The people who run pumping stations and small process plants keep asking us for a hand-worked DN250 globe valve. It has to shut off and throttle water and oil at up to 16 bar, and steam at up to 10 bar, which is about 185 °C. It bolts between PN16 raised-face pipe flanges to EN 1092-1, with 650 mm face to face, give or take 3 mm. Their lines run close together, so keep it within 620 mm wide, 950 mm above the pipe's centre when fully open, and 230 mm below it. Their hoists are happy up to 250 kg.

One person should be able to run it and shut it tight against 4 bar with no more than 400 N at the wheel's rim, in 15 turns or fewer. Shutting against the full 16 bar may take a wheel key. It must stay where it's set, and when open it should leave at least 70% of the pipe's bore area clear. After a shutdown there can be 16 bar left on the outlet side, and it still has to open. The shell gets tested at 24 bar. Fitters must be able to tighten and renew the stem's seal without taking the valve out of the line.

We'll make about 400 a year, as a middle-priced product: sound and repairable, nothing fancy. We're a valve foundry with a machine shop. Only one of our machines takes the big castings, and it can't cut large threads in them.

The designer's answer:

**1. What the pressure asks of the stem**

The seat's size sets most of the forces. The open valve must keep 70% of the 250 mm bore's area. A 200 mm seat gives 64% and fails. A 250 mm seat passes, but a disc 13 mm larger than that would not go through a neck 262 mm wide inside, and the pressure force would rise by nearly a quarter. I choose 225 mm, which is 81%.

The sealing face is flat and 4 mm wide, so its mean diameter is 229 mm.

- Pressure at 16 bar: 41,200 mm² × 1.6 MPa = 66 kN.
- Packing drag: about 5 kN, an estimate to be tested.
- Pressing the seat tight: 2,880 mm² × 8 MPa = 23 kN.

That makes 94 kN, and I size the drive for 100 kN. Against 4 bar the stem needs 21 kN while running and about 39 kN to seat tight, taking 6 MPa on the face as enough at that pressure.

**2. A stem that slides under a spindle that turns**

A one-piece stem that screws through the packing is cheaper. In 12 turns, though, its 40 mm surface would rub 12 × π × 40 = 1,500 mm round the packing. A stem that only slides rubs 84 mm. I therefore split it into a threaded spindle above and a smooth stem below, both of 13% chromium stainless steel 420. The thread stays outside the steam, where it can be greased.

A two-part ductile iron coupling holds both heads. Its forked ears run on two ribs inside the yoke and stop the stem from turning. A hardened, crowned button between the heads carries the closing thrust. The weakest section is the spindle's 27 mm waist: 100 kN / 573 mm² = 175 MPa, well below the 500 MPa that quenched and tempered bar stands.

**3. Thread and wheel**

The lift is 84 mm. A 5 mm pitch would need 17 turns, over the limit. Tr44x7 needs 12. Its lead angle is 3.1°, so friction holds any setting.

Greased, at friction 0.12 to 0.15, the thread takes 3.65 to 4.3 N m per kN. With the button's drag, running against 4 bar takes up to 96 N m. A 450 mm wheel would need 427 N at the rim. A 552 mm wheel needs 350 N and fits the width.

A pressure-balanced disc would cut the effort at 16 bar, but it adds a large sliding seal inside the valve. The brief allows a wheel key, so I keep a plain disc and cap the key at 480 N m.

**4. Body and flow path**

Flow enters under a level partition, rises through the seat and leaves over it. The chamber swells to 350 mm outside, so that water can pass round the lifted disc. The wall is 14 mm. Across the widest inside span, 322 mm, the 24 bar test gives 2.4 × 161 / 14 = 28 MPa of plain hoop stress.

The seat ring is stainless, sunk 9 mm into the partition, welded in and then ground. The disc is hardened. The stem's crowned tip pushes on it and lets it rock about 0.3°, so it settles on the flat seat.

**5. Bonnet joint and yoke**

Bonnet and yoke are one casting, so spigot, packing box and nut seat can be machined on one axis. The spigot enters a 300 mm recess and squeezes the gasket from 3 to 2.4 mm. The flanges stay 6.4 mm apart, so all the bolt load reaches the gasket.

Twelve M20 bolts at 35 kN give 420 kN. Pressure at 16 bar over 299 mm takes 112 kN and the stem 100 kN, which leaves about 208 kN on the gasket. Each yoke arm is 39 × 52 mm and carries 50 kN, or 25 MPa before bending.

Those 35 kN a bolt need 140 N m, but fitters commonly tighten M20 bolts far harder: 400 N m gives about 100 kN, and 130 kN on greased threads. A 14 mm neck under a 30 mm flange is estimated to yield from about 55 kN a bolt, and a bent neck can let out steam. I therefore make the neck 24 mm thick and its flange 50 mm. Bending strength grows with the square of the thickness, so they stand about 55 × (50 / 30)² = 150 kN. The bonnet's plate, 40 mm thick, sees about 220 MPa at 130 kN, just below the 240 MPa at which common cast steel yields when cold. At 185 °C it yields at about 180 MPa. The neck then stands about 150 × 180 / 240 = 112 kN a bolt and the plate about 130 × 180 / 220 = 106 kN, which isn't enough for 400 N m on greased threads. On dry ones it isn't shown either: the plate passes by 6%, on an estimate that leaves out its 30 mm thick rim outside the spigot.

**6. Holding the nut without a large thread in the casting**

Our large machine can't cut a large thread in the yoke. The phosphor bronze stem nut slides in from below, and its 84 mm collar takes the closing thrust at 100 kN / 1,690 mm² = 59 MPa. A steel ring nut on top takes the opening pull. An M12 set screw stops rotation. The backseat bush is likewise plain and welded in.

Opening against 16 bar from above pulls 69 kN. A key at 480 N m on the backseat can pull 87 kN: 3.65 N m per kN in the thread and 1.9 under the spindle's head.

**7. A stem seal that can be reached**

Seven graphite rings sit under a gland, pulled down by an oval flange on two M16 swing bolts. The gland can follow 7.5 mm of wear. With the valve fully open, about 130 mm is free between box and coupling. That is enough to lift the flange off its bolts, swing them aside and fit cut rings. The line must be without pressure for this.

**Making, at 400 a year**

- Body, bonnet: sand cast steel, with stock on sealing faces. The body parts on the plane of pipe and stem, the bonnet on the plane of its arms. Webs and lugs are drafted to draw from there.
- Handwheel, coupling halves: sand cast ductile iron. The wheel's square is broached, and the halves are bored as a bolted pair.
- Gland flange: sand cast 42CrMo4, faced and drilled.
- Disc: forged, turned, hardened, face ground.
- Stem, spindle: turned from quenched and tempered bar. The stem is ground where bush and packing run. The spindle's foot is hardened and ground.
- Seat ring, bush, gland, nuts, button: turned from bar. Threads run out into relief grooves where they meet a shoulder.
- Split ring: laser cut from plate.
- Bought: gasket, packing, bolts, nuts, screws, swing bolts, clevis and split pins, wedge-locking washer, grease nipple.

**Assembly**

1. Weld the seat ring into the body and grind its face square to the gasket recess. Lay in the gasket.
2. Weld the bush into the bonnet. Slide in the stem nut, run on the ring nut, and fit set screw and nipple. Tighten the ring nut and punch-lock it.
3. Place packing and gland through the yoke's window. Pin the swing bolts, then fit the gland flange with its nuts loose.
4. Slip the disc nut on the stem, lay in the split ring, screw on the disc and lock it.
5. Pass the stem up through the packing. Lay in the button, screw the spindle down, and bolt the greased coupling round both heads.
6. Lower the top works and tighten the bonnet bolts crosswise to 140 N m.
7. Fit the wheel, tighten the gland, run the stroke and pressure test.

**Check against the brief**

| Target | Verdict |
|---|---|
| 650 mm face to face, PN16 flanges | Met: 650 mm; 405 mm flanges, 12 holes on 355 mm |
| 620 mm wide | Met: 552 mm |
| 950 mm above, open; 230 mm below | Met: 873 and 206 mm |
| 250 kg | Estimated at 239 kg; the new wheel and stop ring may add 11 kg at most; to be weighed |
| 400 N at the rim against 4 bar | Met for running, greased: 350 N. Missed for the last pull that seats it tight: up to 650 N. Before release the handwheel must become a hammer-blow wheel, which costs more; its free travel has to be tested, so that the blow seats the disc without overloading the spindle or, on the backseat, the coupling's lip |
| 15 turns | Met: 12 |
| Shuts against 16 bar | Estimated at up to 440 N m with a key and a greased thread, 8% under the 480 N m cap; force and tightness to be tested |
| Opens with 16 bar above | Up to 460 N m with a key; to be tested |
| Stays where set | Met: lead angle 3.1°, friction angle about 7° |
| Throttles at up to 16 bar | Not shown: cavitation and seat wear to be worked out, then tested |
| 70% of the bore clear | Seat 81%; inlet estimated at 79%; to be tested |
| 24 bar shell test | Plain stress 28 MPa; to be tested |
| Steam at 10 bar, 185 °C | To be tested |
| Seal renewed in the line | Met, without pressure |
| Repairable | Disc, stem and nut can be renewed; the welded seat can be reground, or turned out in a workshop and a new one welded in |
| Middle price | Not costed |

Weak spots that stay open:

- A dry thread raises the running force to about 420 N, above the limit, so a greasing interval must be worked out before release.
- A freshly greased thread at 480 N m can push nearly 120 kN. The spindle's waist then sees about 210 MPa. Disc and yoke still need their sums at that push.
- At 87 kN of pull the spindle's head bears on the iron lip at 250 MPa. Ductile iron yields at about that, so the halves must become quenched and tempered 42CrMo4.
- The tight upper corners of the yoke's ribs, and the place where the outlet leaves the chamber, concentrate stress. Both need strain gauges on the first valve.
- Bonnet bolts tightened to 130 kN press the gasket at 1,560 kN / 13,800 mm² = 113 MPa. That may crush it, and a crushed gasket can leak. In steam at 185 °C the same pull can also bend the neck and the bonnet's plate. So the 140 N m must still be kept to. The joint also needs a 6.4 mm stop ring between the flanges, outside the bolts, to take the surplus pull; both flanges have to be recalculated with it.

The model doesn't yet have the hammer-blow wheel, the stop ring or the steel coupling.

design.py (build123d, millimetres) builds the pieces and their assembly, and ends with product, the parts list, where each made piece names the folder of its shop programs. Its other words: bodies: what moves as one, the first standing still; joins: how the copies of a body hold; joints: a tree, each at 0 in the pose drawn; stops: copies that meet at the end of a range; loops: pins that close a linkage; order: each copy with the way it comes from, and how far; show: about six seconds of the product at work; stands: false if it is held, hung or bolted down; mounted: what a wall, door or bench holds; set: formed after fitting; yearly: how many are made in a year; spec: the ratings, loads, sizes and flows of such a product.

FILE: design.py
"""Flanged globe valve, DN250 PN16, in cast steel, with an outside screw and a rising handwheel. Drawn shut."""
import functools
import math

from build123d import *


# Pipe flanges mate with EN 1092-1 DN250 PN16, raised face; the bonnet joint has the same outline
LENGTH, PORT_D = 650, 250
FLANGE_D, FLANGE_T, HUB_D, HUB_H, FACE_D, FACE_H = 405, 30, 310, 7, 320, 3
BOLTS, PORT_CIRCLE, PORT_HOLE = 12, 355, 26
BONNET_CIRCLE, BONNET_HOLE, BOLT_D, BOLT_L = 350, 22, 20, 110

# Body: origin where the pipe's axis meets the stem's
AXIS_HEIGHT, NECK_R, NECK_TOP, NECK_T = 206, 145, 272, 50  # NECK_T: the neck's flange, thick enough for hard-tightened bolts
NECK_TAPER = [(140, 148), (HUB_D / 2, 178)]  # radius, height: from here up the neck is thicker than the other walls
WALL, RUN_ON = 14, 50
PORT_R = PORT_D / 2 + WALL
MOUTH = [LENGTH / 2 + RUN_ON, LENGTH / 2 + 10, LENGTH / 2 - 28]
# Duct sections: crown (x, z), keel (x, z), half width
INLET = [*(((-x, PORT_R), (-x, -PORT_R), PORT_R) for x in MOUTH),
         ((-260, 132), (-260, -140), 139), ((-222, 119), (-221, -164), 141), ((-186, 99), (-175, -188), 145),
         ((-152, 66), (-115, -203), 149), ((-117, 45), (-45, -203), 152), ((-82, 44), (28, -176), 152),
         ((-55, 60), (90, -119), 146), ((-30, 95), (131, -50), 128), ((0, 140), (146, 20), 100)]
OUTLET = [*(((x, PORT_R), (x, -PORT_R), PORT_R) for x in MOUTH),
          ((258, 139), (256, -130), 139), ((215, 152), (212, -108), 146), ((170, 172), (169, -72), 157),
          ((124, 185), (124, -32), 164), ((80, 187), (80, -10), 163), ((35, 178), (35, 0), 153)]
# The chamber swells into a gallery round the lifted disc: height, inlet side, outlet side, half width
GALLERY = [(-70, 90, 90, 88), (-35, 124, 130, 120), (0, 143, 156, 151), (35, NECK_R, 170, 170), (70, NECK_R, 174, 175),
           (105, NECK_R, 172, 173), (140, NECK_R, 162, 164), (175, NECK_R, 150, 151),
           *((z, NECK_R, NECK_R, NECK_R) for z in (210, 245, 280, 315))]
CHAMBER = [((-left, z), (right, z), half) for z, left, right, half in GALLERY]
OUTLET_BLEND, INLET_BLEND = 35, 14
WEB_T, WEB_EDGE, DRAFT, FLANGE_DRAFT = 18, 4, 2, 1.1
UPPER_WEB = [(-290, 120), (-240, 94), (-125, 136), (-125, 177)]
LOWER_WEB = [(40, -150), (275, -116), (210, -79), (80, -103)]
FOOT_D = 40
ARROW_Z, ARROW_RISE = 105, 3
ARROW = [(-74, 0), (-80, 7), (-40, 7), (-35, 3), (48, 3), (45, 8), (80, 0)]  # its upper half
DECK_LOW, DECK_TOP, DECK_R, KNEE_R, KNEE_Z = -12, 14, 128, 148, 9  # the partition
SEAT_BORE, SEAT_FACE, SEAT_D, SEAT_H, SEAT_SINK, SEAT_LAND = 225, 4, 248, 12, 9, 4
RECESS_D, RECESS_H = 300, 6  # the flanges stay apart, so the bolts' load goes through the gasket
GASKET_D, GASKET_BORE, GASKET_FREE, GASKET_SQUEEZE = 299, 268, 3, 0.2
GASKET_T = GASKET_FREE * (1 - GASKET_SQUEEZE)
PLAY = 0.3  # on the diameter of what is only located

# Bonnet: origin in the spigot's face
SPIGOT_H, CROWN_H, BOX_FLARE = 10, 2.5, 30
BONNET_FACE = SPIGOT_H + FLANGE_T
BOX_R, BOX_TOP, BOSS_R, BOSS_EDGE, YOKE_TOP = 46, 125, 59, 5, 371
WINDOW_HALF, WINDOW_TOP, WINDOW_R = 67, 292, 8
ARM_HALF, ARM_T, ARM_LOW, ARM_ROUND, SHOULDER_Z, ARM_EDGE, ARM_BLEND = 106, 52, 88, 36, 324, 4, 10
RIB_T, RIB_HALF, RIB_LOW, RIB_BLEND, GUSSET_HALF, GUSSET_T = 12, 52, 163, 3, 94, 16
SWING_Y, PIN_Z, LUG_X, LUG_T, LUG_H = 64, 104, 18, 15, 35
BOX_BORE, BUSH_D, BUSH_PLAY, BUSH_SEAT, BUSH_PROUD, BACKSEAT_R = 60, 76, 0.1, 51, 8, 25
RINGS, RING_FREE, RING_SQUEEZE = 7, 10, 0.15  # packing
RING_H = RING_FREE * (1 - RING_SQUEEZE)
NUT_D, NUT_PLAY, NUT_COLLAR_D, NUT_COLLAR_H, NUT_RELIEF = 70, 0.1, 84, 10, 3.15
NUT_POCKET_D = NUT_COLLAR_D + 1
NUT_H = YOKE_TOP - WINDOW_TOP
LOCK_D, LOCK_L, LOCK_Z, LOCK_SEAT, LOCK_DEPTH = 12, 25, 52, 12.5, 7  # set screw in the stem nut
GREASE_Z, GREASE_HOLE = 28, 4  # the way from the nipple at the back of the boss to the thread
NIPPLE_D, NIPPLE_PITCH, NIPPLE_L, NIPPLE_FLATS, NIPPLE_BODY, NIPPLE_BEAD = 8, 1, 5.5, 9, 3, 6.5  # DIN 71412 A
RING_NUT_THREAD, RING_NUT_D, RING_NUT_H = 68, 89, 12
RING_NUT_ROOM, RING_NUT_Z = RING_NUT_D + 1, NUT_H - RING_NUT_H
SPANNER_CIRCLE, SPANNER_HOLE, SPANNER_DEPTH = 79, 5, 5  # two holes for a pin spanner

# Gland; swing bolts to DIN 444 LB M16, on clevis pins to ISO 2341
GLAND_NOSE, GLAND_COLLAR_D, GLAND_COLLAR_H, GLAND_BORE = 22, 68, 5, 40.6
OVAL_R, OVAL_END_R, OVAL_T, OVAL_BORE = 38, 19, 22, 44
SWING_D, SWING_L, SWING_THREAD, SWING_HOLE, EYE_D, EYE_T = 16, 100, 78, 18, 32, 17
PIN_D, PIN_L, PIN_HEAD_D, PIN_HEAD_H, PIN_HOLE = 16, 60, 25, 4.5, 16.5
COTTER_D, COTTER_AT, COTTER_GRIP = 4, 54, 14

# Spindle and stem: origin in the lower end of each; thread to ISO 2904 Tr44x7
THREAD_D, PITCH, FLANK, CREST_GAP, BACKLASH = 44, 7, 15, 0.5, 0.2
THREAD_ROOT, NUT_BORE = THREAD_D - PITCH - 2 * CREST_GAP, THREAD_D - PITCH + PLAY
TURNS = 12
STROKE = TURNS * PITCH
STEM_D, STEM_BORE = 40, 40.2
HEAD_D, HEAD_H, WAIST_D, WAIST_H = 35, 8, 27, 12  # the spindle's end in the coupling
STEM_HEAD_D, STEM_WAIST_D, STEM_FLATS = 38, 30, 24  # the stem's end in the coupling
BUTTON_SEAT, BUTTON_SINK, BUTTON_PROUD, BUTTON_EDGE = 24, 4, 2, 0.5  # thrust button between the two heads
CROWN_R = 500  # of the button and of the stem's tip
COLLAR_D, COLLAR_H = 52, 8
TIP_H, TIP_EDGE, GROOVE_D, GROOVE_H = 14, 2, 30, 12
SPLIT_D, SPLIT_BORE, SPLIT_T, SPLIT_GAP = 52, 31, 10, 0.4
SQUARE, SQUARE_HOLE, END_D, END_PITCH, END_L, END_RELIEF_D = 27, 27.2, 24, 3, 29, 19.5
COUPLING_R, COUPLING_H = 29, 34
CAGE_D, CAGE_H, LIP_BORE, KEY_PLAY = 39.5, 2 * HEAD_H + BUTTON_PROUD, 28, 0.2  # inside the coupling
EAR_X, EAR_R, EAR_T, EAR_SCREW, EAR_SCREW_L, EAR_HOLE, EAR_SPOT = 39, 13, 12, 8, 35, 9, 18
FORK_LAP, FORK_PLAY = 4, 1.5  # the ears' tips fork round the yoke's ribs
FORK_X, FORK_Y, EAR_TIP = RIB_HALF - FORK_PLAY, RIB_T / 2 + FORK_PLAY, RIB_HALF + FORK_LAP

# Disc: origin in its underside
DISC_D, DISC_RIM, DISC_T, DISC_BOSS_D, POCKET_Z = 238, 14, 30, 90, 24
DISC_DISH_R, DISC_DISH = 106, 2  # the underside is dished inside its sealing face
GUIDE_BORE = 40.4  # in pocket and nut: the stem guides the disc at both ends of its boss
DISC_THREAD, FINE_PITCH, DISC_THREAD_L, RELIEF, SWIVEL_PLAY, HEAD_GAP = 60, 2, 18, 5, 0.5, 0.6
DISC_NUT_L, DISC_NUT_D, DISC_NUT_H, DISC_NUT_FLATS, DISC_NUT_NECK = 34, 74, 12, 65, 57
DISC_LOCK_D, DISC_LOCK_L = 8, 16  # set screw in the nut's neck, just above its thread
SPLIT_Z = POCKET_Z + TIP_H + SWIVEL_PLAY  # the ledge on which the disc nut clamps the split ring
DISC_NUT_Z = SPLIT_Z + SPLIT_T
DISC_H = DISC_NUT_Z + DISC_NUT_L - HEAD_GAP
DISC_LOCK_Z = DISC_NUT_Z + DISC_THREAD_L + DISC_LOCK_D / 2 + 1

# Handwheel: origin in the hub's underside
WHEEL_D, RIM_W, RIM_Z, RIM_UNDER, RIM_OVER, RIM_ROUND = 552, 34, 35, 8, 22, 13  # RIM_Z: its widest line
WHEEL_HUB_D, WHEEL_HUB_H, SPOKE_BLEND = 100, 43, 3
NOTCHES, NOTCH_R, NOTCH_DEPTH = 42, 14, 4
SPOKES = 6
SPOKE = [(36, 36, 21, 4), (110, 34, 18, 4), (185, 30, 12, 7), (259, 28, 4.5, 16)]  # radius, width, under and over RIM_Z

# Heights over the pipe's axis
COUPLING_Z, WHEEL_Z = 456, 719
SEAT_Z = DECK_TOP - SEAT_SINK
DISC_Z = SEAT_Z + SEAT_H
STEM_Z = DISC_Z + POCKET_Z
SPINDLE_Z = COUPLING_Z + BUTTON_PROUD // 2
BONNET_Z = NECK_TOP - RECESS_H + GASKET_T
NUT_Z = BONNET_Z + WINDOW_TOP
GLAND_Z = BONNET_Z + BUSH_SEAT + RINGS * RING_H
OVAL_Z = GLAND_Z + GLAND_NOSE + GLAND_COLLAR_H

# Places along stem and spindle
STEM_L = SPINDLE_Z - BUTTON_PROUD - STEM_Z
STEM_WAIST_Z = STEM_L - HEAD_H - WAIST_H
COLLAR_TOP = BONNET_Z - BUSH_PROUD - STROKE - STEM_Z - (COLLAR_D / 2 - BACKSEAT_R)
COLLAR_CONE = (COLLAR_D - STEM_D) / 2
WHEEL_SEAT = WHEEL_Z - SPINDLE_Z
SQUARE_TOP = WHEEL_SEAT + WHEEL_HUB_H - 2
SPINDLE_L = SQUARE_TOP + END_L
THREAD_START = HEAD_H + WAIST_H
NUT_PHASE = (SPINDLE_Z + THREAD_START + PITCH / 2 - NUT_Z) % PITCH

HEXAGONS = {8: (13, 5.3, 6.8), 16: (24, 10, 14.8), 20: (30, 12.5, 18), 24: (36, 15, 21.5)}  # flats, head and nut height
WASHER_D, WASHER_BORE, WASHER_T = 48.5, 25.3, 3.4

UP = (Align.CENTER, Align.CENTER, Align.MIN)
DOWN = (Align.CENTER, Align.CENTER, Align.MAX)
PORTS = [Plane((side * LENGTH / 2, 0, 0), x_dir=(0, 0, 1), z_dir=(side, 0, 0)) for side in (-1, 1)]
FLANGES = [port.offset(-FACE_H) for port in PORTS]


def turned(*section):
    """A ring or shaft about z from its half section."""
    with BuildPart() as part:
        with BuildSketch(Plane.XZ):
            Polygon(*section, align=None)
        revolve(axis=Axis.Z)
    return part.part


def grooved(section, crowned=False):
    """A turned piece: its outside upward, its inside downward, and grooves (mouth r, bottom r, from z, to z); its lower end may be crowned."""
    with BuildPart() as part:
        with BuildSketch(Plane.XZ):
            Polygon(*section["outside"], *section["inside"], align=None)
            for mouth, bottom, low, high in section.get("grooves", []):
                with Locations(((mouth + bottom) / 2, (low + high) / 2)):
                    Rectangle(abs(mouth - bottom), high - low, mode=Mode.SUBTRACT)
            if crowned:
                with Locations((0, CROWN_R)):
                    Circle(CROWN_R, mode=Mode.INTERSECT)
        revolve(axis=Axis.Z)
    return part.part


def ring(outside, bore, height):
    return turned((bore / 2, 0), (outside / 2, 0), (outside / 2, height), (bore / 2, height))


def drafted_disc(diameter, low, high):
    """A disc about z, from low to high at its ends and thicker at y = 0, so that it draws along y."""
    r = diameter / 2
    rise = r * math.tan(math.radians(FLANGE_DRAFT))
    with BuildPart() as disc:
        with BuildSketch(Plane.YZ):
            Polygon((-r - 1, low), (0, low - rise), (r + 1, low), (r + 1, high), (0, high + rise), (-r - 1, high), align=None)
        extrude(amount=diameter, both=True)
        with Locations((0, 0, (low + high) / 2)):
            Cylinder(r, high - low + 4 * rise, mode=Mode.INTERSECT)
    return disc.part


def bolt_circle(diameter):
    """Twelve places that straddle the centre lines."""
    return PolarLocations(diameter / 2, BOLTS, start_angle=180 / BOLTS)


def blend(first, second, radius):
    """Two solids joined, with a fillet all along their seam."""
    both = first + second
    seam = [e for e in both.edges() if all(s.shell().distance_to(e @ u) < 0.01 for s in (first, second) for u in (0.3, 0.6))]
    return both.fillet(radius, seam)


def web(outline, thickness, edge=0):
    """A drafted plate that lies in the parting, y = 0."""
    with BuildPart() as plate:
        with BuildSketch(Plane.XZ):
            Polygon(*outline, align=None)
        extrude(amount=thickness / 2, both=True, taper=DRAFT)
        if edge:
            fillet([e for side in (0, -1) for e in plate.faces().sort_by(Axis.Y)[side].edges()], edge)
    return plate.part


def duct(sections, wall=0):
    """A smooth duct through oval sections; with wall, the passage inside it."""
    sense = math.copysign(1, -sections[0][0][0])
    lines = []
    for k, inward in ((0, sense), (1, -sense)):
        line = [Vector(row[k][0], 0, row[k][1]) for row in sections]
        ways = [(b - a).normalized() for a, b in zip([line[0], *line], [*line[1:], line[-1]])]
        lines.append([point + Vector(way.Z, 0, -way.X) * wall * inward for point, way in zip(line, ways)])
    ovals = []
    for crown, keel, (*_, half) in zip(*lines, sections):
        turns = [k * math.pi / 8 for k in range(16)]
        points = [(crown + keel) / 2 + (keel - crown) / 2 * math.cos(t) + Vector(0, half - wall, 0) * math.sin(t) for t in turns]
        ovals.append(Wire([Edge.make_spline(points, periodic=True, parameters=list(range(17)))]))
    return Solid.make_loft(ovals)


@functools.cache
def body_skin():
    """The outside of the body between its flanges."""
    with BuildPart() as arrows:  # the way of the flow, on both sides of the chamber
        with BuildSketch(Plane.XZ):
            with Locations((0, ARROW_Z)):
                Polygon(*((x, -z) for x, z in ARROW), *ARROW[-2:0:-1], align=None)
        extrude(amount=2 * NECK_R, both=True)
        add(duct(CHAMBER, -ARROW_RISE), mode=Mode.INTERSECT)
    with BuildPart() as skin:
        add(blend(blend(duct(CHAMBER), duct(OUTLET), OUTLET_BLEND), duct(INLET), INLET_BLEND))
        Box(LENGTH - FLANGE_T, LENGTH, 2 * NECK_TOP - FLANGE_T, mode=Mode.INTERSECT)
        add([web(outline, WEB_T, WEB_EDGE) for outline in (UPPER_WEB, LOWER_WEB)])
        with Locations((0, 0, -AXIS_HEIGHT)):
            Cylinder(FOOT_D / 2, 2 * WALL, align=UP)
        with Locations(*(flange.offset(-FLANGE_T - HUB_H) for flange in FLANGES)):
            add(turned((0, -10), (PORT_R - 6, -10), (HUB_D / 2, 0), (HUB_D / 2, FLANGE_T), (0, FLANGE_T)))
        add(turned((0, NECK_TAPER[0][1]), *NECK_TAPER, (HUB_D / 2, NECK_TOP - FLANGE_T), (0, NECK_TOP - FLANGE_T)))
        add(arrows.part)
    return skin.part


@functools.cache
def body_passage():
    """Inlet, seat throat, chamber and outlet, running on past the three flanges."""
    with BuildPart() as inlet:
        add(duct(INLET, WALL))
        add(turned((0, DECK_LOW), (DECK_R, DECK_LOW), (KNEE_R, KNEE_Z), (KNEE_R, NECK_TOP), (0, NECK_TOP)), mode=Mode.SUBTRACT)
        with Locations((LENGTH / 2, 0, DECK_LOW)):
            Box(LENGTH, LENGTH, LENGTH, align=UP, mode=Mode.SUBTRACT)
    with BuildPart() as belly:
        add(duct(INLET))
        split(bisect_by=Plane.XY.offset(DECK_TOP), keep=Keep.BOTTOM)
    with BuildPart() as passage:
        add(duct(CHAMBER, WALL))
        split(bisect_by=Plane.XY.offset(DECK_TOP))
        add(duct(OUTLET, WALL))
        add(belly.part, mode=Mode.SUBTRACT)
        add(inlet.part)
        Cylinder(SEAT_BORE / 2, 2 * DECK_TOP + WALL)
    return passage.part


def make_body():
    with BuildPart() as body:
        add(body_skin())
        with Locations(*FLANGES):
            Cylinder(FLANGE_D / 2, FLANGE_T, align=DOWN)
        with Locations((0, 0, NECK_TOP)):
            Cylinder(FLANGE_D / 2, NECK_T, align=DOWN)
        with Locations(*PORTS):
            Cylinder(FACE_D / 2, FACE_H, align=DOWN)
        add(body_passage(), mode=Mode.SUBTRACT)
        with Locations(*PORTS), bolt_circle(PORT_CIRCLE):
            Cylinder(PORT_HOLE / 2, FACE_H + FLANGE_T, align=DOWN, mode=Mode.SUBTRACT)
        with Locations((0, 0, NECK_TOP)):
            Cylinder(RECESS_D / 2, RECESS_H, align=DOWN, mode=Mode.SUBTRACT)
            with bolt_circle(BONNET_CIRCLE):
                Cylinder(BONNET_HOLE / 2, NECK_T, align=DOWN, mode=Mode.SUBTRACT)
        with Locations((0, 0, SEAT_Z)):
            Cylinder(SEAT_D / 2, SEAT_SINK, align=UP, mode=Mode.SUBTRACT)
    return body.part


@functools.cache
def yoke():
    """All of the bonnet that stands on its flange."""
    with BuildPart() as frame:
        with BuildSketch(Plane.XZ) as outline:
            Polygon((0, ARM_LOW), (ARM_HALF, ARM_LOW), (ARM_HALF, SHOULDER_Z), (BOSS_R - 20, SHOULDER_Z + 24), (0, SHOULDER_Z + 24), align=None)
            fillet(outline.vertices().group_by(Axis.X)[-1], ARM_ROUND)
            mirror(about=Plane.YZ)
        extrude(amount=ARM_T / 2, both=True, taper=DRAFT)
        fillet([edge for side in (0, -1) for edge in frame.faces().sort_by(Axis.Y)[side].edges()], ARM_EDGE)
    with BuildPart() as column:
        with BuildSketch(Plane.YZ) as section:
            Polygon((0, SPIGOT_H), (GUSSET_HALF, SPIGOT_H), (GUSSET_HALF, BONNET_FACE + 2), (BOX_R, BONNET_FACE + 2), (BOX_R, BOX_TOP + 20),
                    (BOSS_R, WINDOW_TOP - 20), (BOSS_R, YOKE_TOP), (0, YOKE_TOP), align=None)
            fillet(section.vertices().sort_by_distance((BOX_R, BONNET_FACE))[0], BOX_FLARE)
            fillet(section.vertices().sort_by_distance((BOSS_R, YOKE_TOP))[0], BOSS_EDGE)
        revolve(axis=Axis.Z)
    with BuildPart() as arms:
        add(blend(frame.part, column.part, ARM_BLEND))
        with BuildSketch(Plane.XZ):
            with Locations((0, (BOX_TOP + WINDOW_TOP) / 2)):
                RectangleRounded(2 * WINDOW_HALF, WINDOW_TOP - BOX_TOP, WINDOW_R)
        extrude(amount=BOSS_R + 1, both=True, taper=-DRAFT, mode=Mode.SUBTRACT)
    with BuildPart() as lugs:
        with BuildSketch(Plane.XZ.offset(ARM_T / 2)):
            with Locations((-LUG_X, PIN_Z), (LUG_X, PIN_Z)):
                Rectangle(LUG_T, LUG_H)
        extrude(amount=SWING_Y + PIN_D - ARM_T / 2, taper=DRAFT)
        fillet(lugs.edges().filter_by(Axis.X).group_by(Axis.Y)[0], PIN_D - 1)
        mirror(about=Plane.XZ)
    rib = web([(RIB_HALF, WINDOW_TOP + 10), (RIB_HALF, RIB_LOW + 6), (WINDOW_HALF + 10, RIB_LOW - 4), (WINDOW_HALF + 10, WINDOW_TOP + 10)], RIB_T)
    gussets = [(-GUSSET_HALF - 1, BONNET_FACE), (GUSSET_HALF + 1, BONNET_FACE), (GUSSET_HALF - 2, ARM_LOW + 20), (2 - GUSSET_HALF, ARM_LOW + 20)]
    with BuildPart() as part:
        add(blend(blend(arms.part, rib, RIB_BLEND), Rot(0, 0, 180) * rib, RIB_BLEND))
        add([web(gussets, GUSSET_T), lugs.part, drafted_disc(HUB_D, SPIGOT_H + 5, BONNET_FACE + CROWN_H)])
    return part.part


def make_bonnet():
    with BuildPart() as bonnet:
        Cylinder((RECESS_D - PLAY) / 2, SPIGOT_H, align=UP)
        with Locations((0, 0, SPIGOT_H)):
            Cylinder(FLANGE_D / 2, FLANGE_T, align=UP)
            with bolt_circle(BONNET_CIRCLE):
                Cylinder(BONNET_HOLE / 2, FLANGE_T, align=UP, mode=Mode.SUBTRACT)
        add(yoke())
        Cylinder(BUSH_D / 2, BUSH_SEAT, align=UP, mode=Mode.SUBTRACT)
        Cylinder(BOX_BORE / 2, BOX_TOP + 1, align=UP, mode=Mode.SUBTRACT)
        with Locations((0, 0, WINDOW_TOP)):
            Cylinder(NUT_D / 2, NUT_H, align=UP, mode=Mode.SUBTRACT)
            Cylinder(NUT_POCKET_D / 2, NUT_COLLAR_H, align=UP, mode=Mode.SUBTRACT)
        with Locations((0, 0, YOKE_TOP)):
            Cylinder(RING_NUT_ROOM / 2, RING_NUT_H, align=DOWN, mode=Mode.SUBTRACT)
        for height, thread_d in ((LOCK_Z, LOCK_D), (GREASE_Z, NIPPLE_D)):
            with Locations(Location((0, 0, WINDOW_TOP + height), (-90, 0, 0))):
                Cylinder(thread_d / 2, BOSS_R, align=UP, mode=Mode.SUBTRACT)
        with Locations(*(Location((0, side * SWING_Y, PIN_Z), (0, 90, 0)) for side in (-1, 1))):
            Cylinder(PIN_HOLE / 2, PIN_L, mode=Mode.SUBTRACT)
    return bonnet.part

def seat_ring_section():
    r, bore = (SEAT_D - PLAY) / 2, SEAT_BORE / 2
    return {"outside": [(r - 1, 0), (r, 1), (r, SEAT_LAND), (bore + SEAT_FACE, SEAT_H)], "inside": [(bore, SEAT_H), (bore, 0)]}


def make_seat_ring():
    """A flat seat; its bevel and the body's recess form the weld groove."""
    return grooved(seat_ring_section())


def disc_section():
    r, boss, thread, pocket = DISC_D / 2, DISC_BOSS_D / 2, DISC_THREAD / 2, GUIDE_BORE / 2
    seat, ledge, mouth = SPLIT_D / 2 + 0.5, DISC_NUT_Z - RELIEF, DISC_NUT_Z + DISC_THREAD_L
    return {"outside": [(0, DISC_DISH), (DISC_DISH_R - 2 * DISC_DISH, DISC_DISH), (DISC_DISH_R, 0), (r - 0.5, 0), (r, 0.5), (r, DISC_RIM),
                        (boss + 6, DISC_T), (boss, DISC_T + 6), (boss, DISC_H - 1), (boss - 1, DISC_H)],
            "inside": [(thread + 0.5, DISC_H), (thread + 0.5, mouth), (thread, mouth), (thread, ledge), (seat, ledge), (seat, SPLIT_Z),
                       (pocket, SPLIT_Z), (pocket, POCKET_Z), (0, POCKET_Z)],
            "grooves": [(seat, thread + 0.5, ledge, DISC_NUT_Z)]}

def make_disc():
    with BuildPart() as disc:
        add(grooved(disc_section()))
        with Locations(Location((0, 0, DISC_LOCK_Z), (-90, 0, 0))):
            Cylinder(DISC_LOCK_D / 2, DISC_BOSS_D, align=UP, mode=Mode.SUBTRACT)
    return disc.part


def disc_nut_section():
    thread, head, bore, top = DISC_THREAD / 2, DISC_NUT_D / 2, GUIDE_BORE / 2, DISC_NUT_L + DISC_NUT_H
    return {"outside": [(thread - 1.5, 0), (thread, 1.5), (thread, DISC_NUT_L), (head, DISC_NUT_L), (head, top - 1), (head - 1, top)],
            "inside": [(bore, top), (bore, 0)], "grooves": [(head, DISC_NUT_NECK / 2, DISC_THREAD_L, DISC_NUT_L)]}


def make_disc_nut():
    with BuildPart() as nut:
        add(grooved(disc_nut_section()))
        Box(DISC_NUT_D + 1, DISC_NUT_FLATS, DISC_NUT_L + DISC_NUT_H, align=UP, mode=Mode.INTERSECT)
    return nut.part


def make_split_ring():
    """Half a ring that the disc nut clamps in the disc; the stem's groove has play round it."""
    with BuildPart() as half:
        add(ring(SPLIT_D, SPLIT_BORE, SPLIT_T))
        split(bisect_by=Plane.XZ.offset(-SPLIT_GAP / 2), keep=Keep.BOTTOM)
    return half.part


def stem_section():
    r, collar, head = STEM_D / 2, COLLAR_D / 2, STEM_HEAD_D / 2
    return {"outside": [(r - TIP_EDGE, 0), (r, TIP_EDGE), (r, COLLAR_TOP - COLLAR_H - COLLAR_CONE), (collar, COLLAR_TOP - COLLAR_H), (collar, COLLAR_TOP),
                        (r, COLLAR_TOP + COLLAR_CONE), (r, STEM_WAIST_Z - 4), (head, STEM_WAIST_Z), (head, STEM_L - 1), (head - 1, STEM_L)],
            "inside": [(BUTTON_SEAT / 2, STEM_L), (BUTTON_SEAT / 2, STEM_L - BUTTON_SINK), (0, STEM_L - BUTTON_SINK), (0, 0)],
            "grooves": [(r, GROOVE_D / 2, TIP_H, TIP_H + GROOVE_H), (r, STEM_WAIST_D / 2, STEM_WAIST_Z, STEM_WAIST_Z + WAIST_H)]}


def make_stem():
    """The disc settles on its crowned tip; two flats on its waist key it to the coupling."""
    with BuildPart() as stem:
        add(grooved(stem_section(), crowned=True))
        with Locations(*((0, side * (STEM_FLATS + STEM_D) / 2, STEM_WAIST_Z) for side in (-1, 1))):
            Box(STEM_D, STEM_D, WAIST_H, align=UP, mode=Mode.SUBTRACT)
    return stem.part


def button_section():
    r, back = (BUTTON_SEAT - PLAY) / 2, BUTTON_PROUD + BUTTON_SINK
    return {"outside": [(r - BUTTON_EDGE, 0), (r, BUTTON_EDGE), (r, back - BUTTON_EDGE), (r - BUTTON_EDGE, back)], "inside": [(0, back), (0, 0)]}


def make_thrust_button():
    """The spindle's hardened foot turns on its crown, in grease."""
    return grooved(button_section(), crowned=True)


def groove_width(radius):
    """The width of a thread groove, in spindle or nut, at its bottom radius."""
    return (PITCH + BACKLASH) / 2 - 2 * abs(radius - (THREAD_D - PITCH / 2) / 2) * math.tan(math.radians(FLANK))


def thread_grooves(bottom, mouth, first, turns):
    """Turns of a right-hand trapezoidal groove between two radii, rising from the height first."""
    narrow = groove_width(bottom) / 2
    wide = narrow + abs(mouth - bottom) * math.tan(math.radians(FLANK))
    with BuildPart() as turn:
        with BuildLine() as helix:
            Helix(PITCH, PITCH, bottom)
        with BuildSketch(Plane.XZ):
            Polygon((bottom, -narrow), (mouth, -wide), (mouth, wide), (bottom, narrow), align=None)
        sweep(path=helix.line, is_frenet=True)
    return [Pos(0, 0, first + k * PITCH) * turn.part for k in range(turns)]


def spindle_section():
    r, head, end = THREAD_D / 2, HEAD_D / 2, END_D / 2
    return {"outside": [(head - 1, 0), (head, 1), (head, THREAD_START), (r, THREAD_START), (r, WHEEL_SEAT), (head, WHEEL_SEAT),
                        (head, SQUARE_TOP), (end, SQUARE_TOP), (end, SPINDLE_L - 2), (end - 2, SPINDLE_L)],
            "inside": [(0, SPINDLE_L), (0, 0)],
            "grooves": [(r, WAIST_D / 2, HEAD_H - PLAY, THREAD_START), (head, END_RELIEF_D / 2, SQUARE_TOP, SQUARE_TOP + RELIEF)]}


def make_spindle():
    with BuildPart() as spindle:
        add(grooved(spindle_section()))
        with BuildSketch(Plane.XY.offset(WHEEL_SEAT)):
            Circle(THREAD_D / 2)
            Rectangle(SQUARE, SQUARE, mode=Mode.SUBTRACT)
        extrude(amount=WHEEL_HUB_H, mode=Mode.SUBTRACT)
        turns = (WHEEL_SEAT - THREAD_START) // PITCH + 3
        add(thread_grooves(THREAD_ROOT / 2, THREAD_D / 2 + 0.5, THREAD_START - PITCH, turns), mode=Mode.SUBTRACT)
    return spindle.part


def stem_nut_section():
    r, collar, bore, thread = (NUT_D - NUT_PLAY) / 2, NUT_COLLAR_D / 2, NUT_BORE / 2, RING_NUT_THREAD / 2
    relief = (collar, r - 1, NUT_COLLAR_H, NUT_COLLAR_H + NUT_RELIEF)
    shoulder = RING_NUT_Z - RELIEF
    return {"outside": [(collar - 1, 0), (collar, 1), (collar, NUT_COLLAR_H), (r, NUT_COLLAR_H), (r, shoulder - 1.5), (thread, shoulder),
                        (thread, NUT_H - 1.5), (thread - 1.5, NUT_H)],
            "inside": [(bore, NUT_H), (bore, 0)], "grooves": [relief, (collar, thread - 1.5, shoulder, RING_NUT_Z)]}


def make_stem_nut():
    """Its collar takes the shutting thrust, the ring nut the pull and a set screw the torque."""
    with BuildPart() as nut:
        add(grooved(stem_nut_section()))
        add(thread_grooves(THREAD_D / 2 + CREST_GAP, NUT_BORE / 2 - 0.5, NUT_PHASE - 2 * PITCH, NUT_H // PITCH + 4), mode=Mode.SUBTRACT)
        with Locations(Location((0, NUT_D / 2 - LOCK_DEPTH, LOCK_Z), (-90, 0, 0))):
            Cylinder(LOCK_SEAT / 2, LOCK_D, align=UP, mode=Mode.SUBTRACT)
        with Locations(Location((0, 0, GREASE_Z), (-90, 0, 0))):
            Cylinder(GREASE_HOLE / 2, NUT_D, align=UP, mode=Mode.SUBTRACT)
    return nut.part


def ring_nut_section():
    r, thread = RING_NUT_D / 2, RING_NUT_THREAD / 2
    return {"outside": [(r - 0.5, 0), (r, 0.5), (r, RING_NUT_H - 0.5), (r - 0.5, RING_NUT_H)], "inside": [(thread, RING_NUT_H), (thread, 0)]}


def make_ring_nut():
    """Draws the stem nut's collar up against the boss, and holds it when the stem is pulled onto the backseat."""
    with BuildPart() as nut:
        add(grooved(ring_nut_section()))
        with Locations((0, 0, RING_NUT_H)), PolarLocations(SPANNER_CIRCLE / 2, 2):
            Cylinder(SPANNER_HOLE / 2, SPANNER_DEPTH, align=DOWN, mode=Mode.SUBTRACT)
    return nut.part


def bush_section():
    r, bore, top = (BUSH_D - BUSH_PLAY) / 2, STEM_BORE / 2, BUSH_PROUD + BUSH_SEAT
    return {"outside": [(r, 0), (r, top - 2), (r - 1, top)], "inside": [(bore, top), (bore, BACKSEAT_R - bore), (BACKSEAT_R, 0)]}


def make_backseat_bush():
    return grooved(bush_section())


def gland_section():
    nose, collar, bore, top = (BOX_BORE - PLAY) / 2, GLAND_COLLAR_D / 2, GLAND_BORE / 2, GLAND_NOSE + GLAND_COLLAR_H
    return {"outside": [(nose - 0.5, 0), (nose, 0.5), (nose, GLAND_NOSE), (collar, GLAND_NOSE), (collar, top - 2), (collar - 6, top)],
            "inside": [(bore, top), (bore, 0)]}


def make_gland():
    return grooved(gland_section())


def oval(stock=0):
    """The gland flange's blank; stock lies on both faces."""
    slant = math.asin((OVAL_R - OVAL_END_R) / SWING_Y)
    grow = stock * math.tan(math.radians(DRAFT))
    middle, end = (Vector(math.cos(slant), math.sin(slant)) * (r + grow) for r in (OVAL_R, OVAL_END_R))
    with BuildPart() as blank:
        with BuildSketch(Plane.XY.offset(-stock)):
            with BuildLine():
                side = Line(middle, end + Vector(0, SWING_Y))
                TangentArc(side @ 1, (-end.X, end.Y + SWING_Y), tangent=side % 1)
                Line((-end.X, end.Y + SWING_Y), (-middle.X, middle.Y))
                mirror(about=Plane.XZ)
                for sign in (-1, 1):
                    ThreePointArc((sign * middle.X, middle.Y), (sign * (OVAL_R + grow), 0), (sign * middle.X, -middle.Y))
            make_face()
        extrude(amount=OVAL_T + 2 * stock, dir=(0, 0, 1), taper=DRAFT)
    return blank.part


def make_gland_flange():
    with BuildPart() as flange:
        add(oval())
        Cylinder(OVAL_BORE / 2, OVAL_T, align=UP, mode=Mode.SUBTRACT)
        with Locations((0, SWING_Y), (0, -SWING_Y)):
            Cylinder(SWING_HOLE / 2, OVAL_T, align=UP, mode=Mode.SUBTRACT)
    return flange.part


def coupling_blank():
    """Half a collar with two ears, on the +y side of its axis."""
    lean = COUPLING_R * math.tan(math.radians(DRAFT))
    with BuildPart() as collar:
        with BuildSketch(Plane.YZ):
            Polygon((0, -COUPLING_H / 2), (COUPLING_R, lean - COUPLING_H / 2), (COUPLING_R, COUPLING_H / 2 - lean), (0, COUPLING_H / 2), align=None)
        extrude(amount=COUPLING_R, both=True)
        Cylinder(COUPLING_R, COUPLING_H, mode=Mode.INTERSECT)
    with BuildPart() as ears:
        with BuildSketch(Plane.XZ):
            SlotOverall(2 * EAR_TIP, 2 * EAR_R)
        extrude(amount=-EAR_T - 1.5, taper=DRAFT)
        fillet(ears.faces().sort_by(Axis.Y)[-1].edges(), 2)
    return blend(collar.part, ears.part, 2)


def make_coupling_half():
    """Bolted face to face, the halves leave the spindle free in their upper lip, and key the stem to the yoke's ribs."""
    with BuildPart() as half:
        add(coupling_blank())
        Cylinder(CAGE_D / 2, CAGE_H, mode=Mode.SUBTRACT)
        Cylinder(LIP_BORE / 2, COUPLING_H, align=UP, mode=Mode.SUBTRACT)
        Box(STEM_WAIST_D + 2 * KEY_PLAY, STEM_FLATS + KEY_PLAY, COUPLING_H, align=DOWN, mode=Mode.SUBTRACT)
        with Locations(*((side * (FORK_X + EAR_R), 0) for side in (-1, 1))):
            Box(2 * EAR_R, 2 * FORK_Y, COUPLING_H, mode=Mode.SUBTRACT)
        with Locations(*(Location((side * EAR_X, EAR_T, 0), (-90, 0, 0)) for side in (-1, 1))):
            Cylinder(EAR_HOLE / 2, 2 * EAR_T, mode=Mode.SUBTRACT)
            Cylinder(EAR_SPOT / 2, EAR_T, align=UP, mode=Mode.SUBTRACT)
    return half.part


@functools.cache
def wheel_blank():
    """Notched rim, dished spokes and hub, all widest at RIM_Z."""
    hub, outer, inner = WHEEL_HUB_D / 2, WHEEL_D / 2, WHEEL_D / 2 - RIM_W
    with BuildPart() as spoke:
        for radius, width, under, over in SPOKE:
            with BuildSketch(Plane.YZ.offset(radius)):
                with BuildLine():
                    for rise in (over, -under):
                        Spline((-width / 2, RIM_Z), (0, RIM_Z + rise), (width / 2, RIM_Z), tangents=[(0, rise), (0, -rise)])
                make_face()
        loft()
    with BuildPart() as wheel:
        with BuildSketch(Plane.XZ) as rim:
            Polygon((inner, RIM_Z - RIM_UNDER), (outer, RIM_Z - RIM_UNDER), (outer - 3, RIM_Z + RIM_OVER), (inner + 3, RIM_Z + RIM_OVER), align=None)
            low, high = rim.vertices().group_by(Axis.Y)
            fillet(low, RIM_UNDER)
            fillet(high, RIM_ROUND)
        revolve(axis=Axis.Z)
        with Locations((0, 0, RIM_Z)), PolarLocations(outer + NOTCH_R - NOTCH_DEPTH, NOTCHES, start_angle=180 / NOTCHES):
            add(turned((0, -RIM_OVER), (NOTCH_R + 2, -RIM_OVER), (NOTCH_R, 0), (NOTCH_R + 4, RIM_OVER), (0, RIM_OVER)), mode=Mode.SUBTRACT)
        add(turned((0, 0), (hub - 4, 0), (hub, RIM_Z), (hub - 1, WHEEL_HUB_H), (0, WHEEL_HUB_H)))
        with PolarLocations(0, SPOKES, start_angle=90):
            add(spoke.part)
        joints = wheel.edges().filter_by(GeomType.BSPLINE).filter_by(lambda e: inner - 5 < math.hypot(e.center().X, e.center().Y) < inner + RIM_W / 2)
        fillet(joints, SPOKE_BLEND)
    return wheel.part


def make_handwheel():
    with BuildPart() as wheel:
        add(wheel_blank())
        Box(SQUARE_HOLE, SQUARE_HOLE, WHEEL_HUB_H, align=UP, mode=Mode.SUBTRACT)
    return wheel.part


def hexagon(flats, height):
    with BuildPart() as part:
        with BuildSketch():
            RegularPolygon(flats / 2, 6, major_radius=False)
        extrude(amount=height)
        edge = 0.1 * flats
        add(turned((0, 0), (flats / 2, 0), (flats / 2 + edge, 0.6 * edge), (flats / 2 + edge, height - 0.6 * edge), (flats / 2, height), (0, height)), mode=Mode.INTERSECT)
    return part.part


def make_nut(d):
    with BuildPart() as nut:
        add(hexagon(HEXAGONS[d][0], HEXAGONS[d][2]))
        Cylinder(d / 2, d, align=UP, mode=Mode.SUBTRACT)
    return nut.part


def make_bolt(d, length):
    with BuildPart() as bolt:
        add(hexagon(*HEXAGONS[d][:2]))
        Cylinder(d / 2, length, align=DOWN)
    return bolt.part


def make_socket_screw(d, length, key, head_d=0):
    """A cap screw, or without head_d a set screw."""
    with BuildPart() as screw:
        Cylinder(d / 2, length, align=DOWN)
        if head_d:
            Cylinder(head_d / 2, d, align=UP)
        with BuildSketch(screw.faces().sort_by(Axis.Z)[-1]):
            RegularPolygon(key / 2, 6, major_radius=False)
        extrude(amount=-0.55 * d, mode=Mode.SUBTRACT)
    return screw.part


def make_grease_nipple():
    bead = NIPPLE_BEAD / 2
    with BuildPart() as nipple:
        Cylinder(NIPPLE_D / 2, NIPPLE_L, align=DOWN)
        chamfer(nipple.edges().group_by(Axis.Z)[0], 0.6)
        with BuildSketch():
            RegularPolygon(NIPPLE_FLATS / 2, 6, major_radius=False, rotation=30)
        extrude(amount=NIPPLE_BODY)
        with Locations((0, 0, NIPPLE_BODY)):
            add(turned((0, 0), (3, 0), (2.45, 1.4), (2.45, 2.8), (bead, 3.8), (bead, 4.9), (1.6, 7.5), (0, 7.5)))
        with Locations((0, 0, NIPPLE_BODY + 7.5)):
            Cylinder(1, 1, mode=Mode.SUBTRACT)
            with Locations((0, 0, -0.9)):
                Sphere(0.9)  # the ball that closes it
        with Locations((0, 0, -NIPPLE_L)):
            Cylinder(1.25, NIPPLE_L + NIPPLE_BODY, align=UP, mode=Mode.SUBTRACT)
    return nipple.part


def make_swing_bolt():
    with BuildPart() as bolt:
        Sphere(EYE_D / 2)
        Box(EYE_T, EYE_D, EYE_D, mode=Mode.INTERSECT)
        Cylinder(SWING_D / 2, SWING_L, align=UP)
        Cylinder(PIN_D / 2 + 0.05, EYE_D, rotation=(0, 90, 0), mode=Mode.SUBTRACT)
    return bolt.part


def make_clevis_pin():
    with BuildPart() as pin:
        Cylinder(PIN_D / 2, PIN_L, align=DOWN)
        Cylinder(PIN_HEAD_D / 2, PIN_HEAD_H, align=UP)
        chamfer([pin.edges().sort_by(Axis.Z)[end] for end in (0, -1)], 1.5)
        with Locations(Location((0, 0, -COTTER_AT), (0, 90, 0))):
            Cylinder(COTTER_D / 2, 2 * PIN_D, mode=Mode.SUBTRACT)
    return pin.part


def make_split_pin():
    """ISO 1234 as fitted: half-round wire, its eye on z = 0, its legs opened under the clevis pin."""
    wire, gap, eye, height, turn = 0.9 * COTTER_D, 0.04, 1.8, 4.5, math.radians(60)
    foot = (height ** 2 + gap ** 2 - eye ** 2) / (2 * (eye - gap))
    x, z = (foot + gap) * eye / (foot + eye), foot * height / (foot + eye)
    with BuildPart() as pin:
        for side, tail in ((1, 9), (-1, 5)):
            with BuildSketch() as section:
                Circle(wire / 2)
                with Locations((side * (gap - wire), 0)):
                    Rectangle(2 * wire, 2 * wire, mode=Mode.SUBTRACT)
            with BuildLine(Plane.XZ) as leg:
                shank = Line((side * gap, 0), (side * gap, -COTTER_GRIP))
                bend = JernArc(shank @ 1, shank % 1, wire, side * math.degrees(turn))
                Line(bend @ 1, bend @ 1 + bend % 1 * tail)
            sweep(section.sketch, path=leg.line)
        with BuildLine(Plane.XZ) as loop:
            rise = TangentArc((-gap, 0), (-x, z), tangent=(0, 1))
            top = TangentArc((-x, z), (x, z), tangent=rise % 1)
            TangentArc((x, z), (gap, 0), tangent=top % 1)
        sweep(section.sketch, path=loop.line)
    return pin.part


if __name__ == "__main__":
    def at(z, x=0, y=0):
        return Pos(x, y, AXIS_HEIGHT + z)

    SIDES = (-1, 1)
    PIN_HEAD_X = -LUG_X - LUG_T / 2 + 0.5
    bonnet_bolt, bonnet_nut = make_bolt(BOLT_D, BOLT_L), make_nut(BOLT_D)
    packing, split_ring, coupling = ring(BOX_BORE, STEM_D, RING_H), make_split_ring(), make_coupling_half()

    assembly = Compound(children=[
        at(0) * make_body(),  # Body-1
        at(SEAT_Z) * make_seat_ring(),  # Seat ring-1
        at(NECK_TOP - RECESS_H) * ring(GASKET_D, GASKET_BORE, GASKET_T),  # Gasket-1
        at(BONNET_Z) * make_bonnet(),  # Bonnet-1
        *[at(BONNET_Z + BONNET_FACE) * place * Rot(0, 0, 30) * bonnet_bolt for place in bolt_circle(BONNET_CIRCLE)],  # Bonnet bolt
        *[at(NECK_TOP - NECK_T) * place * Rot(180, 0, 30) * bonnet_nut for place in bolt_circle(BONNET_CIRCLE)],  # Bonnet nut
        at(BONNET_Z - BUSH_PROUD) * make_backseat_bush(),  # Backseat bush-1
        *[at(BONNET_Z + BUSH_SEAT + k * RING_H) * packing for k in range(RINGS)],  # Packing ring
        at(GLAND_Z) * make_gland(),  # Gland-1
        at(OVAL_Z) * make_gland_flange(),  # Gland flange-1
        *[at(BONNET_Z + PIN_Z, y=side * SWING_Y) * make_swing_bolt() for side in SIDES],  # Swing bolt
        *[at(OVAL_Z + OVAL_T, y=side * SWING_Y) * make_nut(SWING_D) for side in SIDES],  # Gland nut
        *[at(BONNET_Z + PIN_Z, PIN_HEAD_X, side * SWING_Y) * Rot(0, -90, 0) * make_clevis_pin() for side in SIDES],  # Clevis pin
        *[at(BONNET_Z + PIN_Z + COTTER_GRIP / 2, PIN_HEAD_X + COTTER_AT, side * SWING_Y) * Rot(0, 0, 90) * make_split_pin() for side in SIDES],  # Split pin
        at(NUT_Z) * make_stem_nut(),  # Stem nut-1
        at(NUT_Z + RING_NUT_Z) * make_ring_nut(),  # Ring nut-1
        at(NUT_Z + LOCK_Z, y=NUT_D / 2 - LOCK_DEPTH + LOCK_L) * Rot(-90, 0, 0) * make_socket_screw(LOCK_D, LOCK_L, 6),  # Set screw-1
        at(NUT_Z + GREASE_Z, y=BOSS_R) * Rot(-90, 0, 0) * make_grease_nipple(),  # Grease nipple-1
        at(DISC_Z) * make_disc(),  # Disc-1
        at(DISC_Z + DISC_NUT_Z) * make_disc_nut(),  # Disc nut-1
        at(DISC_Z + DISC_LOCK_Z, y=DISC_NUT_NECK / 2 + DISC_LOCK_L) * Rot(-90, 0, 0) * make_socket_screw(DISC_LOCK_D, DISC_LOCK_L, 4),  # Disc screw-1
        *[at(DISC_Z + SPLIT_Z) * Rot(0, 0, turn) * split_ring for turn in (180, 0)],  # Split ring
        at(STEM_Z) * make_stem(),  # Stem-1
        at(SPINDLE_Z) * Rot(180, 0, 0) * make_thrust_button(),  # Thrust button-1
        *[at(COUPLING_Z) * Rot(0, 0, turn) * coupling for turn in (180, 0)],  # Coupling half
        *[at(COUPLING_Z, side * EAR_X, -EAR_T) * Rot(90, 0, 0) * make_socket_screw(EAR_SCREW, EAR_SCREW_L, 6, 13) for side in SIDES],  # Coupling screw
        *[at(COUPLING_Z, side * EAR_X, EAR_T) * Rot(-90, 0, 0) * make_nut(EAR_SCREW) for side in SIDES],  # Coupling nut
        at(SPINDLE_Z) * make_spindle(),  # Spindle-1
        at(WHEEL_Z) * make_handwheel(),  # Handwheel-1
        at(WHEEL_Z + WHEEL_HUB_H) * ring(WASHER_D, WASHER_BORE, WASHER_T),  # Wheel washer-1
        at(WHEEL_Z + WHEEL_HUB_H + WASHER_T) * make_nut(END_D),  # Wheel nut-1
    ])

GREEN, RED = "#0bab86 paint", "#c80f1a paint"  # sprayed on the finished valve; bores, threads and mating faces stay bare


def made(folder, material, finish, **more):
    return {"folder": folder, "material": material, "finish": finish, **more}


def copies(name, count):
    return [f"{name}-{k + 1}" for k in range(count)]


def thread(male, d, pitch, low, high):
    return {"threads": [{"male": male, "d": d, "pitch": pitch, "from": low, "to": high}]}


def put(name, *path, **more):
    """A step of assembly; path leads from the piece's place outward."""
    return {"put": name if isinstance(name, list) else [name], "path": [list(move) for move in path], **more}


STEM_AXIS = {"at": [0, 0, AXIS_HEIGHT + COUPLING_Z], "axis": [0, 0, 1]}
THROUGH_WINDOW = (0, -150, 0)
product = {
    "name": "Flanged globe valve DN250 PN16",
    "yearly": 400,
    "pieces": {
        "Body": made("body", "cast steel", GREEN),
        "Seat ring": made("seat_ring", "stainless steel 420", "stainless steel"),
        "Bonnet": made("bonnet", "cast steel", GREEN),
        "Backseat bush": made("backseat_bush", "stainless steel 304", "stainless steel"),
        "Gland": made("gland", "stainless steel 420", GREEN),
        "Gland flange": made("gland_flange", "alloy steel 42CrMo4", GREEN),  # the casting grade, quenched and tempered by the foundry
        "Stem nut": made("stem_nut", "phosphor bronze", "bronze",
                         **thread(True, RING_NUT_THREAD, FINE_PITCH, [0, 0, RING_NUT_Z], [0, 0, NUT_H])),
        "Ring nut": made("ring_nut", "steel C45", GREEN,  # tightened once the set screw is in, then punch-locked
                         **thread(False, RING_NUT_THREAD, FINE_PITCH, [0, 0, 0], [0, 0, RING_NUT_H])),
        "Disc": made("disc", "stainless steel 420", "stainless steel",
                     **thread(False, DISC_THREAD, FINE_PITCH, [0, 0, DISC_NUT_Z], [0, 0, DISC_NUT_Z + DISC_THREAD_L])),
        "Disc nut": made("disc_nut", "stainless steel 304", "stainless steel", **thread(True, DISC_THREAD, FINE_PITCH, [0, 0, 0], [0, 0, DISC_THREAD_L])),
        "Split ring": made("split_ring", "stainless steel 420", "stainless steel"),
        "Stem": made("stem", "stainless steel 420", "stainless steel"),  # stem and spindle are cut from quenched and tempered bar
        "Thrust button": made("thrust_button", "bearing steel 100Cr6", "ground steel"),
        "Coupling half": made("coupling_half", "ductile iron", GREEN),  # packed with grease; its upper lip is the bearing for the opening pull
        "Spindle": made("spindle", "stainless steel 420", GREEN),
        "Handwheel": made("handwheel", "ductile iron", RED),
        # Gasket and packing are soft; they are named at their free thickness and drawn as their bolts squeeze them
        "Gasket": {"bought": f"flexible graphite gasket on a stainless core {GASKET_BORE} x {GASKET_D} x {GASKET_FREE}",
                   "material": "flexible graphite", "finish": "dark grey paint", "grams": 55},
        "Packing ring": {"bought": f"die-formed flexible graphite packing ring {STEM_D} x {BOX_BORE} x {RING_FREE}",
                         "material": "flexible graphite", "finish": "dark grey paint", "grams": 22},
        "Grease nipple": {"bought": "grease nipple M8x1, DIN 71412 A, straight", "material": "zinc steel", "finish": "zinc steel", "grams": 4.4,
                          **thread(True, NIPPLE_D, NIPPLE_PITCH, [0, 0, -NIPPLE_L], [0, 0, 0])},
        "Bonnet bolt": {"bought": f"ISO4017 M{BOLT_D}x{BOLT_L}", "finish": GREEN},
        "Bonnet nut": {"bought": f"ISO4032 M{BOLT_D}", "finish": GREEN},
        "Swing bolt": {"bought": f"swing bolt DIN444 LB M{SWING_D} x {SWING_L}, 8.8", "material": "steel", "finish": GREEN, "grams": 195,
                       **thread(True, SWING_D, 2, [0, 0, SWING_L - SWING_THREAD], [0, 0, SWING_L])},
        "Gland nut": {"bought": f"ISO4032 M{SWING_D}", "finish": GREEN},
        "Clevis pin": {"bought": "clevis pin ISO2341 B 16 x 60, 4 mm cross hole, zinc-plated", "material": "free-cutting steel", "finish": GREEN, "grams": 110},
        "Split pin": {"bought": "opened split pin ISO1234 4 x 25, in 16 mm pin, zinc-plated steel", "material": "mild steel", "finish": GREEN, "grams": 3, "set": True},
        "Set screw": {"bought": f"ISO4026 M{LOCK_D}x{LOCK_L}", "finish": GREEN},
        "Disc screw": {"bought": f"ISO4026 M{DISC_LOCK_D}x{DISC_LOCK_L}", "finish": "stainless steel"},  # punch-locked
        "Coupling screw": {"bought": f"ISO4762 M{EAR_SCREW}x{EAR_SCREW_L}", "finish": GREEN},
        "Coupling nut": {"bought": f"ISO4032 M{EAR_SCREW}", "finish": GREEN},
        "Wheel washer": {"bought": f"wedge-locking washer pair DIN25201 M{END_D}, {WASHER_BORE} x {WASHER_D} x {WASHER_T}",
                         "material": "steel", "finish": RED, "grams": 35},
        "Wheel nut": {"bought": f"ISO4032 M{END_D}", "finish": RED},
    },
    "bodies": {
        "housing": ["Body-1"],  # with the gland as set: its nuts take up 7 mm more, and its bolts swing aside for repacking
        "spindle": ["Spindle-1", "Handwheel-1", "Wheel washer-1", "Wheel nut-1"],
        "stem": ["Stem-1", "Thrust button-1", *copies("Coupling half", 2), *copies("Coupling screw", 2), *copies("Coupling nut", 2),
                 "Disc-1", "Disc nut-1", "Disc screw-1", *copies("Split ring", 2)],  # the disc swivels, and floats 0.5 mm on the stem
    },
    "joins": [
        ["Seat ring-1", "Body-1", "weld"],  # TIG in the groove all round, from inside the ring; the seat is ground afterwards
        ["Backseat bush-1", "Bonnet-1", "weld"],  # TIG fillet all round
    ],
    "joints": [
        {"name": "wheel", "type": "screw", "on": "housing", "moves": "spindle", **STEM_AXIS, "pitch": PITCH, "range": [0, 360 * TURNS]},  # locks itself
        {"name": "lift", "type": "slide", "on": "housing", "moves": "stem", **STEM_AXIS, "range": [0, STROKE]},  # the coupling's forks run on the yoke's ribs
    ],
    "loops": [{"between": ["stem", "spindle"], **STEM_AXIS}],  # the spindle's head turns in the coupling
    "stops": [{"joint": "lift", "at": 0, "between": ["Disc-1", "Seat ring-1"]},
              {"joint": "lift", "at": STROKE, "between": ["Stem-1", "Backseat bush-1"]}],
    "order": [
        {"put": ["Body-1"]},
        put("Seat ring-1", (0, 0, 280)),
        put("Gasket-1", (0, 0, 20)),
        {"group": "top works", "steps": [
            {"put": ["Bonnet-1"]},
            put("Backseat bush-1", (0, 0, -60)),
            put("Stem nut-1", (0, 0, -NUT_H - 5), THROUGH_WINDOW),
            put("Ring nut-1", (0, 0, 20)),
            put("Set screw-1", (0, 40, 0)),  # the nut is turned by hand until its seat shows in the hole
            put("Grease nipple-1", (0, 20, 0)),
            *(put(name, (0, 0, 100), THROUGH_WINDOW) for name in [*copies("Packing ring", RINGS), "Gland-1"]),
            put("Swing bolt-1", (0, -50, 0)), put("Swing bolt-2", (0, 50, 0)),
            put(copies("Clevis pin", 2), (-70, 0, 0)),
            put(copies("Split pin", 2), (0, 0, 35)),
            put("Gland flange-1", (0, 0, 80), THROUGH_WINDOW),
            put(copies("Gland nut", 2), (0, 0, 50)),  # run on loose, and tightened once the stem is in
            {"group": "plug", "steps": [
                {"put": ["Stem-1"]},
                put("Disc nut-1", (0, 0, -80)),
                put("Split ring-1", (0, -30, 0)), put("Split ring-2", (0, 30, 0)),
                put("Disc-1", (0, 0, -70)),  # screwed onto its nut
                put("Disc screw-1", (0, 30, 0))]},
            put("@plug", (0, 0, -210)),
            put("Thrust button-1", (0, 0, 40), THROUGH_WINDOW),
            put("Spindle-1", (0, 0, 27 * PITCH), lead=PITCH, at=STEM_AXIS["at"]),
            *(put(half, (0, side * 19.5, 0), (0, 0, 45), (0, side * 100, 0)) for half, side in zip(copies("Coupling half", 2), (-1, 1))),
            put(copies("Coupling screw", 2), (0, -40, 0)),
            put(copies("Coupling nut", 2), (0, 20, 0))]},
        put("@top works", (0, 0, 280)),
        put(copies("Bonnet bolt", BOLTS), (0, 0, 100)),
        *(put(nut, (0, 0, -24), place.position / 3) for nut, place in zip(copies("Bonnet nut", BOLTS), bolt_circle(BONNET_CIRCLE))),
        put("Handwheel-1", (0, 0, 80)),
        put("Wheel washer-1", (0, 0, 35)),
        put("Wheel nut-1", (0, 0, 30)),
    ],
    "show": [{"move": {"wheel": 360 * TURNS}, "seconds": 3.5}, {"move": {"wheel": 0}, "seconds": 3.5}],
    "stands": False,
    "mounted": ["Body-1"],  # bolted between pipe flanges
    "spec": {
        "size": [LENGTH, WHEEL_D, None],
        "mates": [["Body-1", f"PCD {PORT_CIRCLE}"]],
        "loads": [{"in": "Body-1", "bar": 16}, {"in": "Bonnet-1", "bar": 16}, {"on": "Disc-1", "newtons": 100000, "way": [0, 0, 1]},
                  {"joint": "wheel", "newton_metres": 480}, {"on": "Gland flange-1", "newtons": 31000, "way": [0, 0, 1]}],
        # A plain disc on a greased thread: the hands run it against 4 bar and the packing with 300 to 350 N at the rim, and seat it
        # against 9 bar with about 1000 N; tight against 16 bar is 94 kN, and takes a wheel key at 380 to 440 N m
        "work": [{"drive": "wheel", "by": "arm", "out": "lift", "travel": STROKE, "newtons": 22000}],
        "flows": [{"of": "water", "bar": 16, "in": [10 - LENGTH / 2, 0, AXIS_HEIGHT], "out": [LENGTH / 2 - 10, 0, AXIS_HEIGHT],
                   "open": {"wheel": 360 * TURNS}, "shut": {"wheel": 0}}],
    },
}
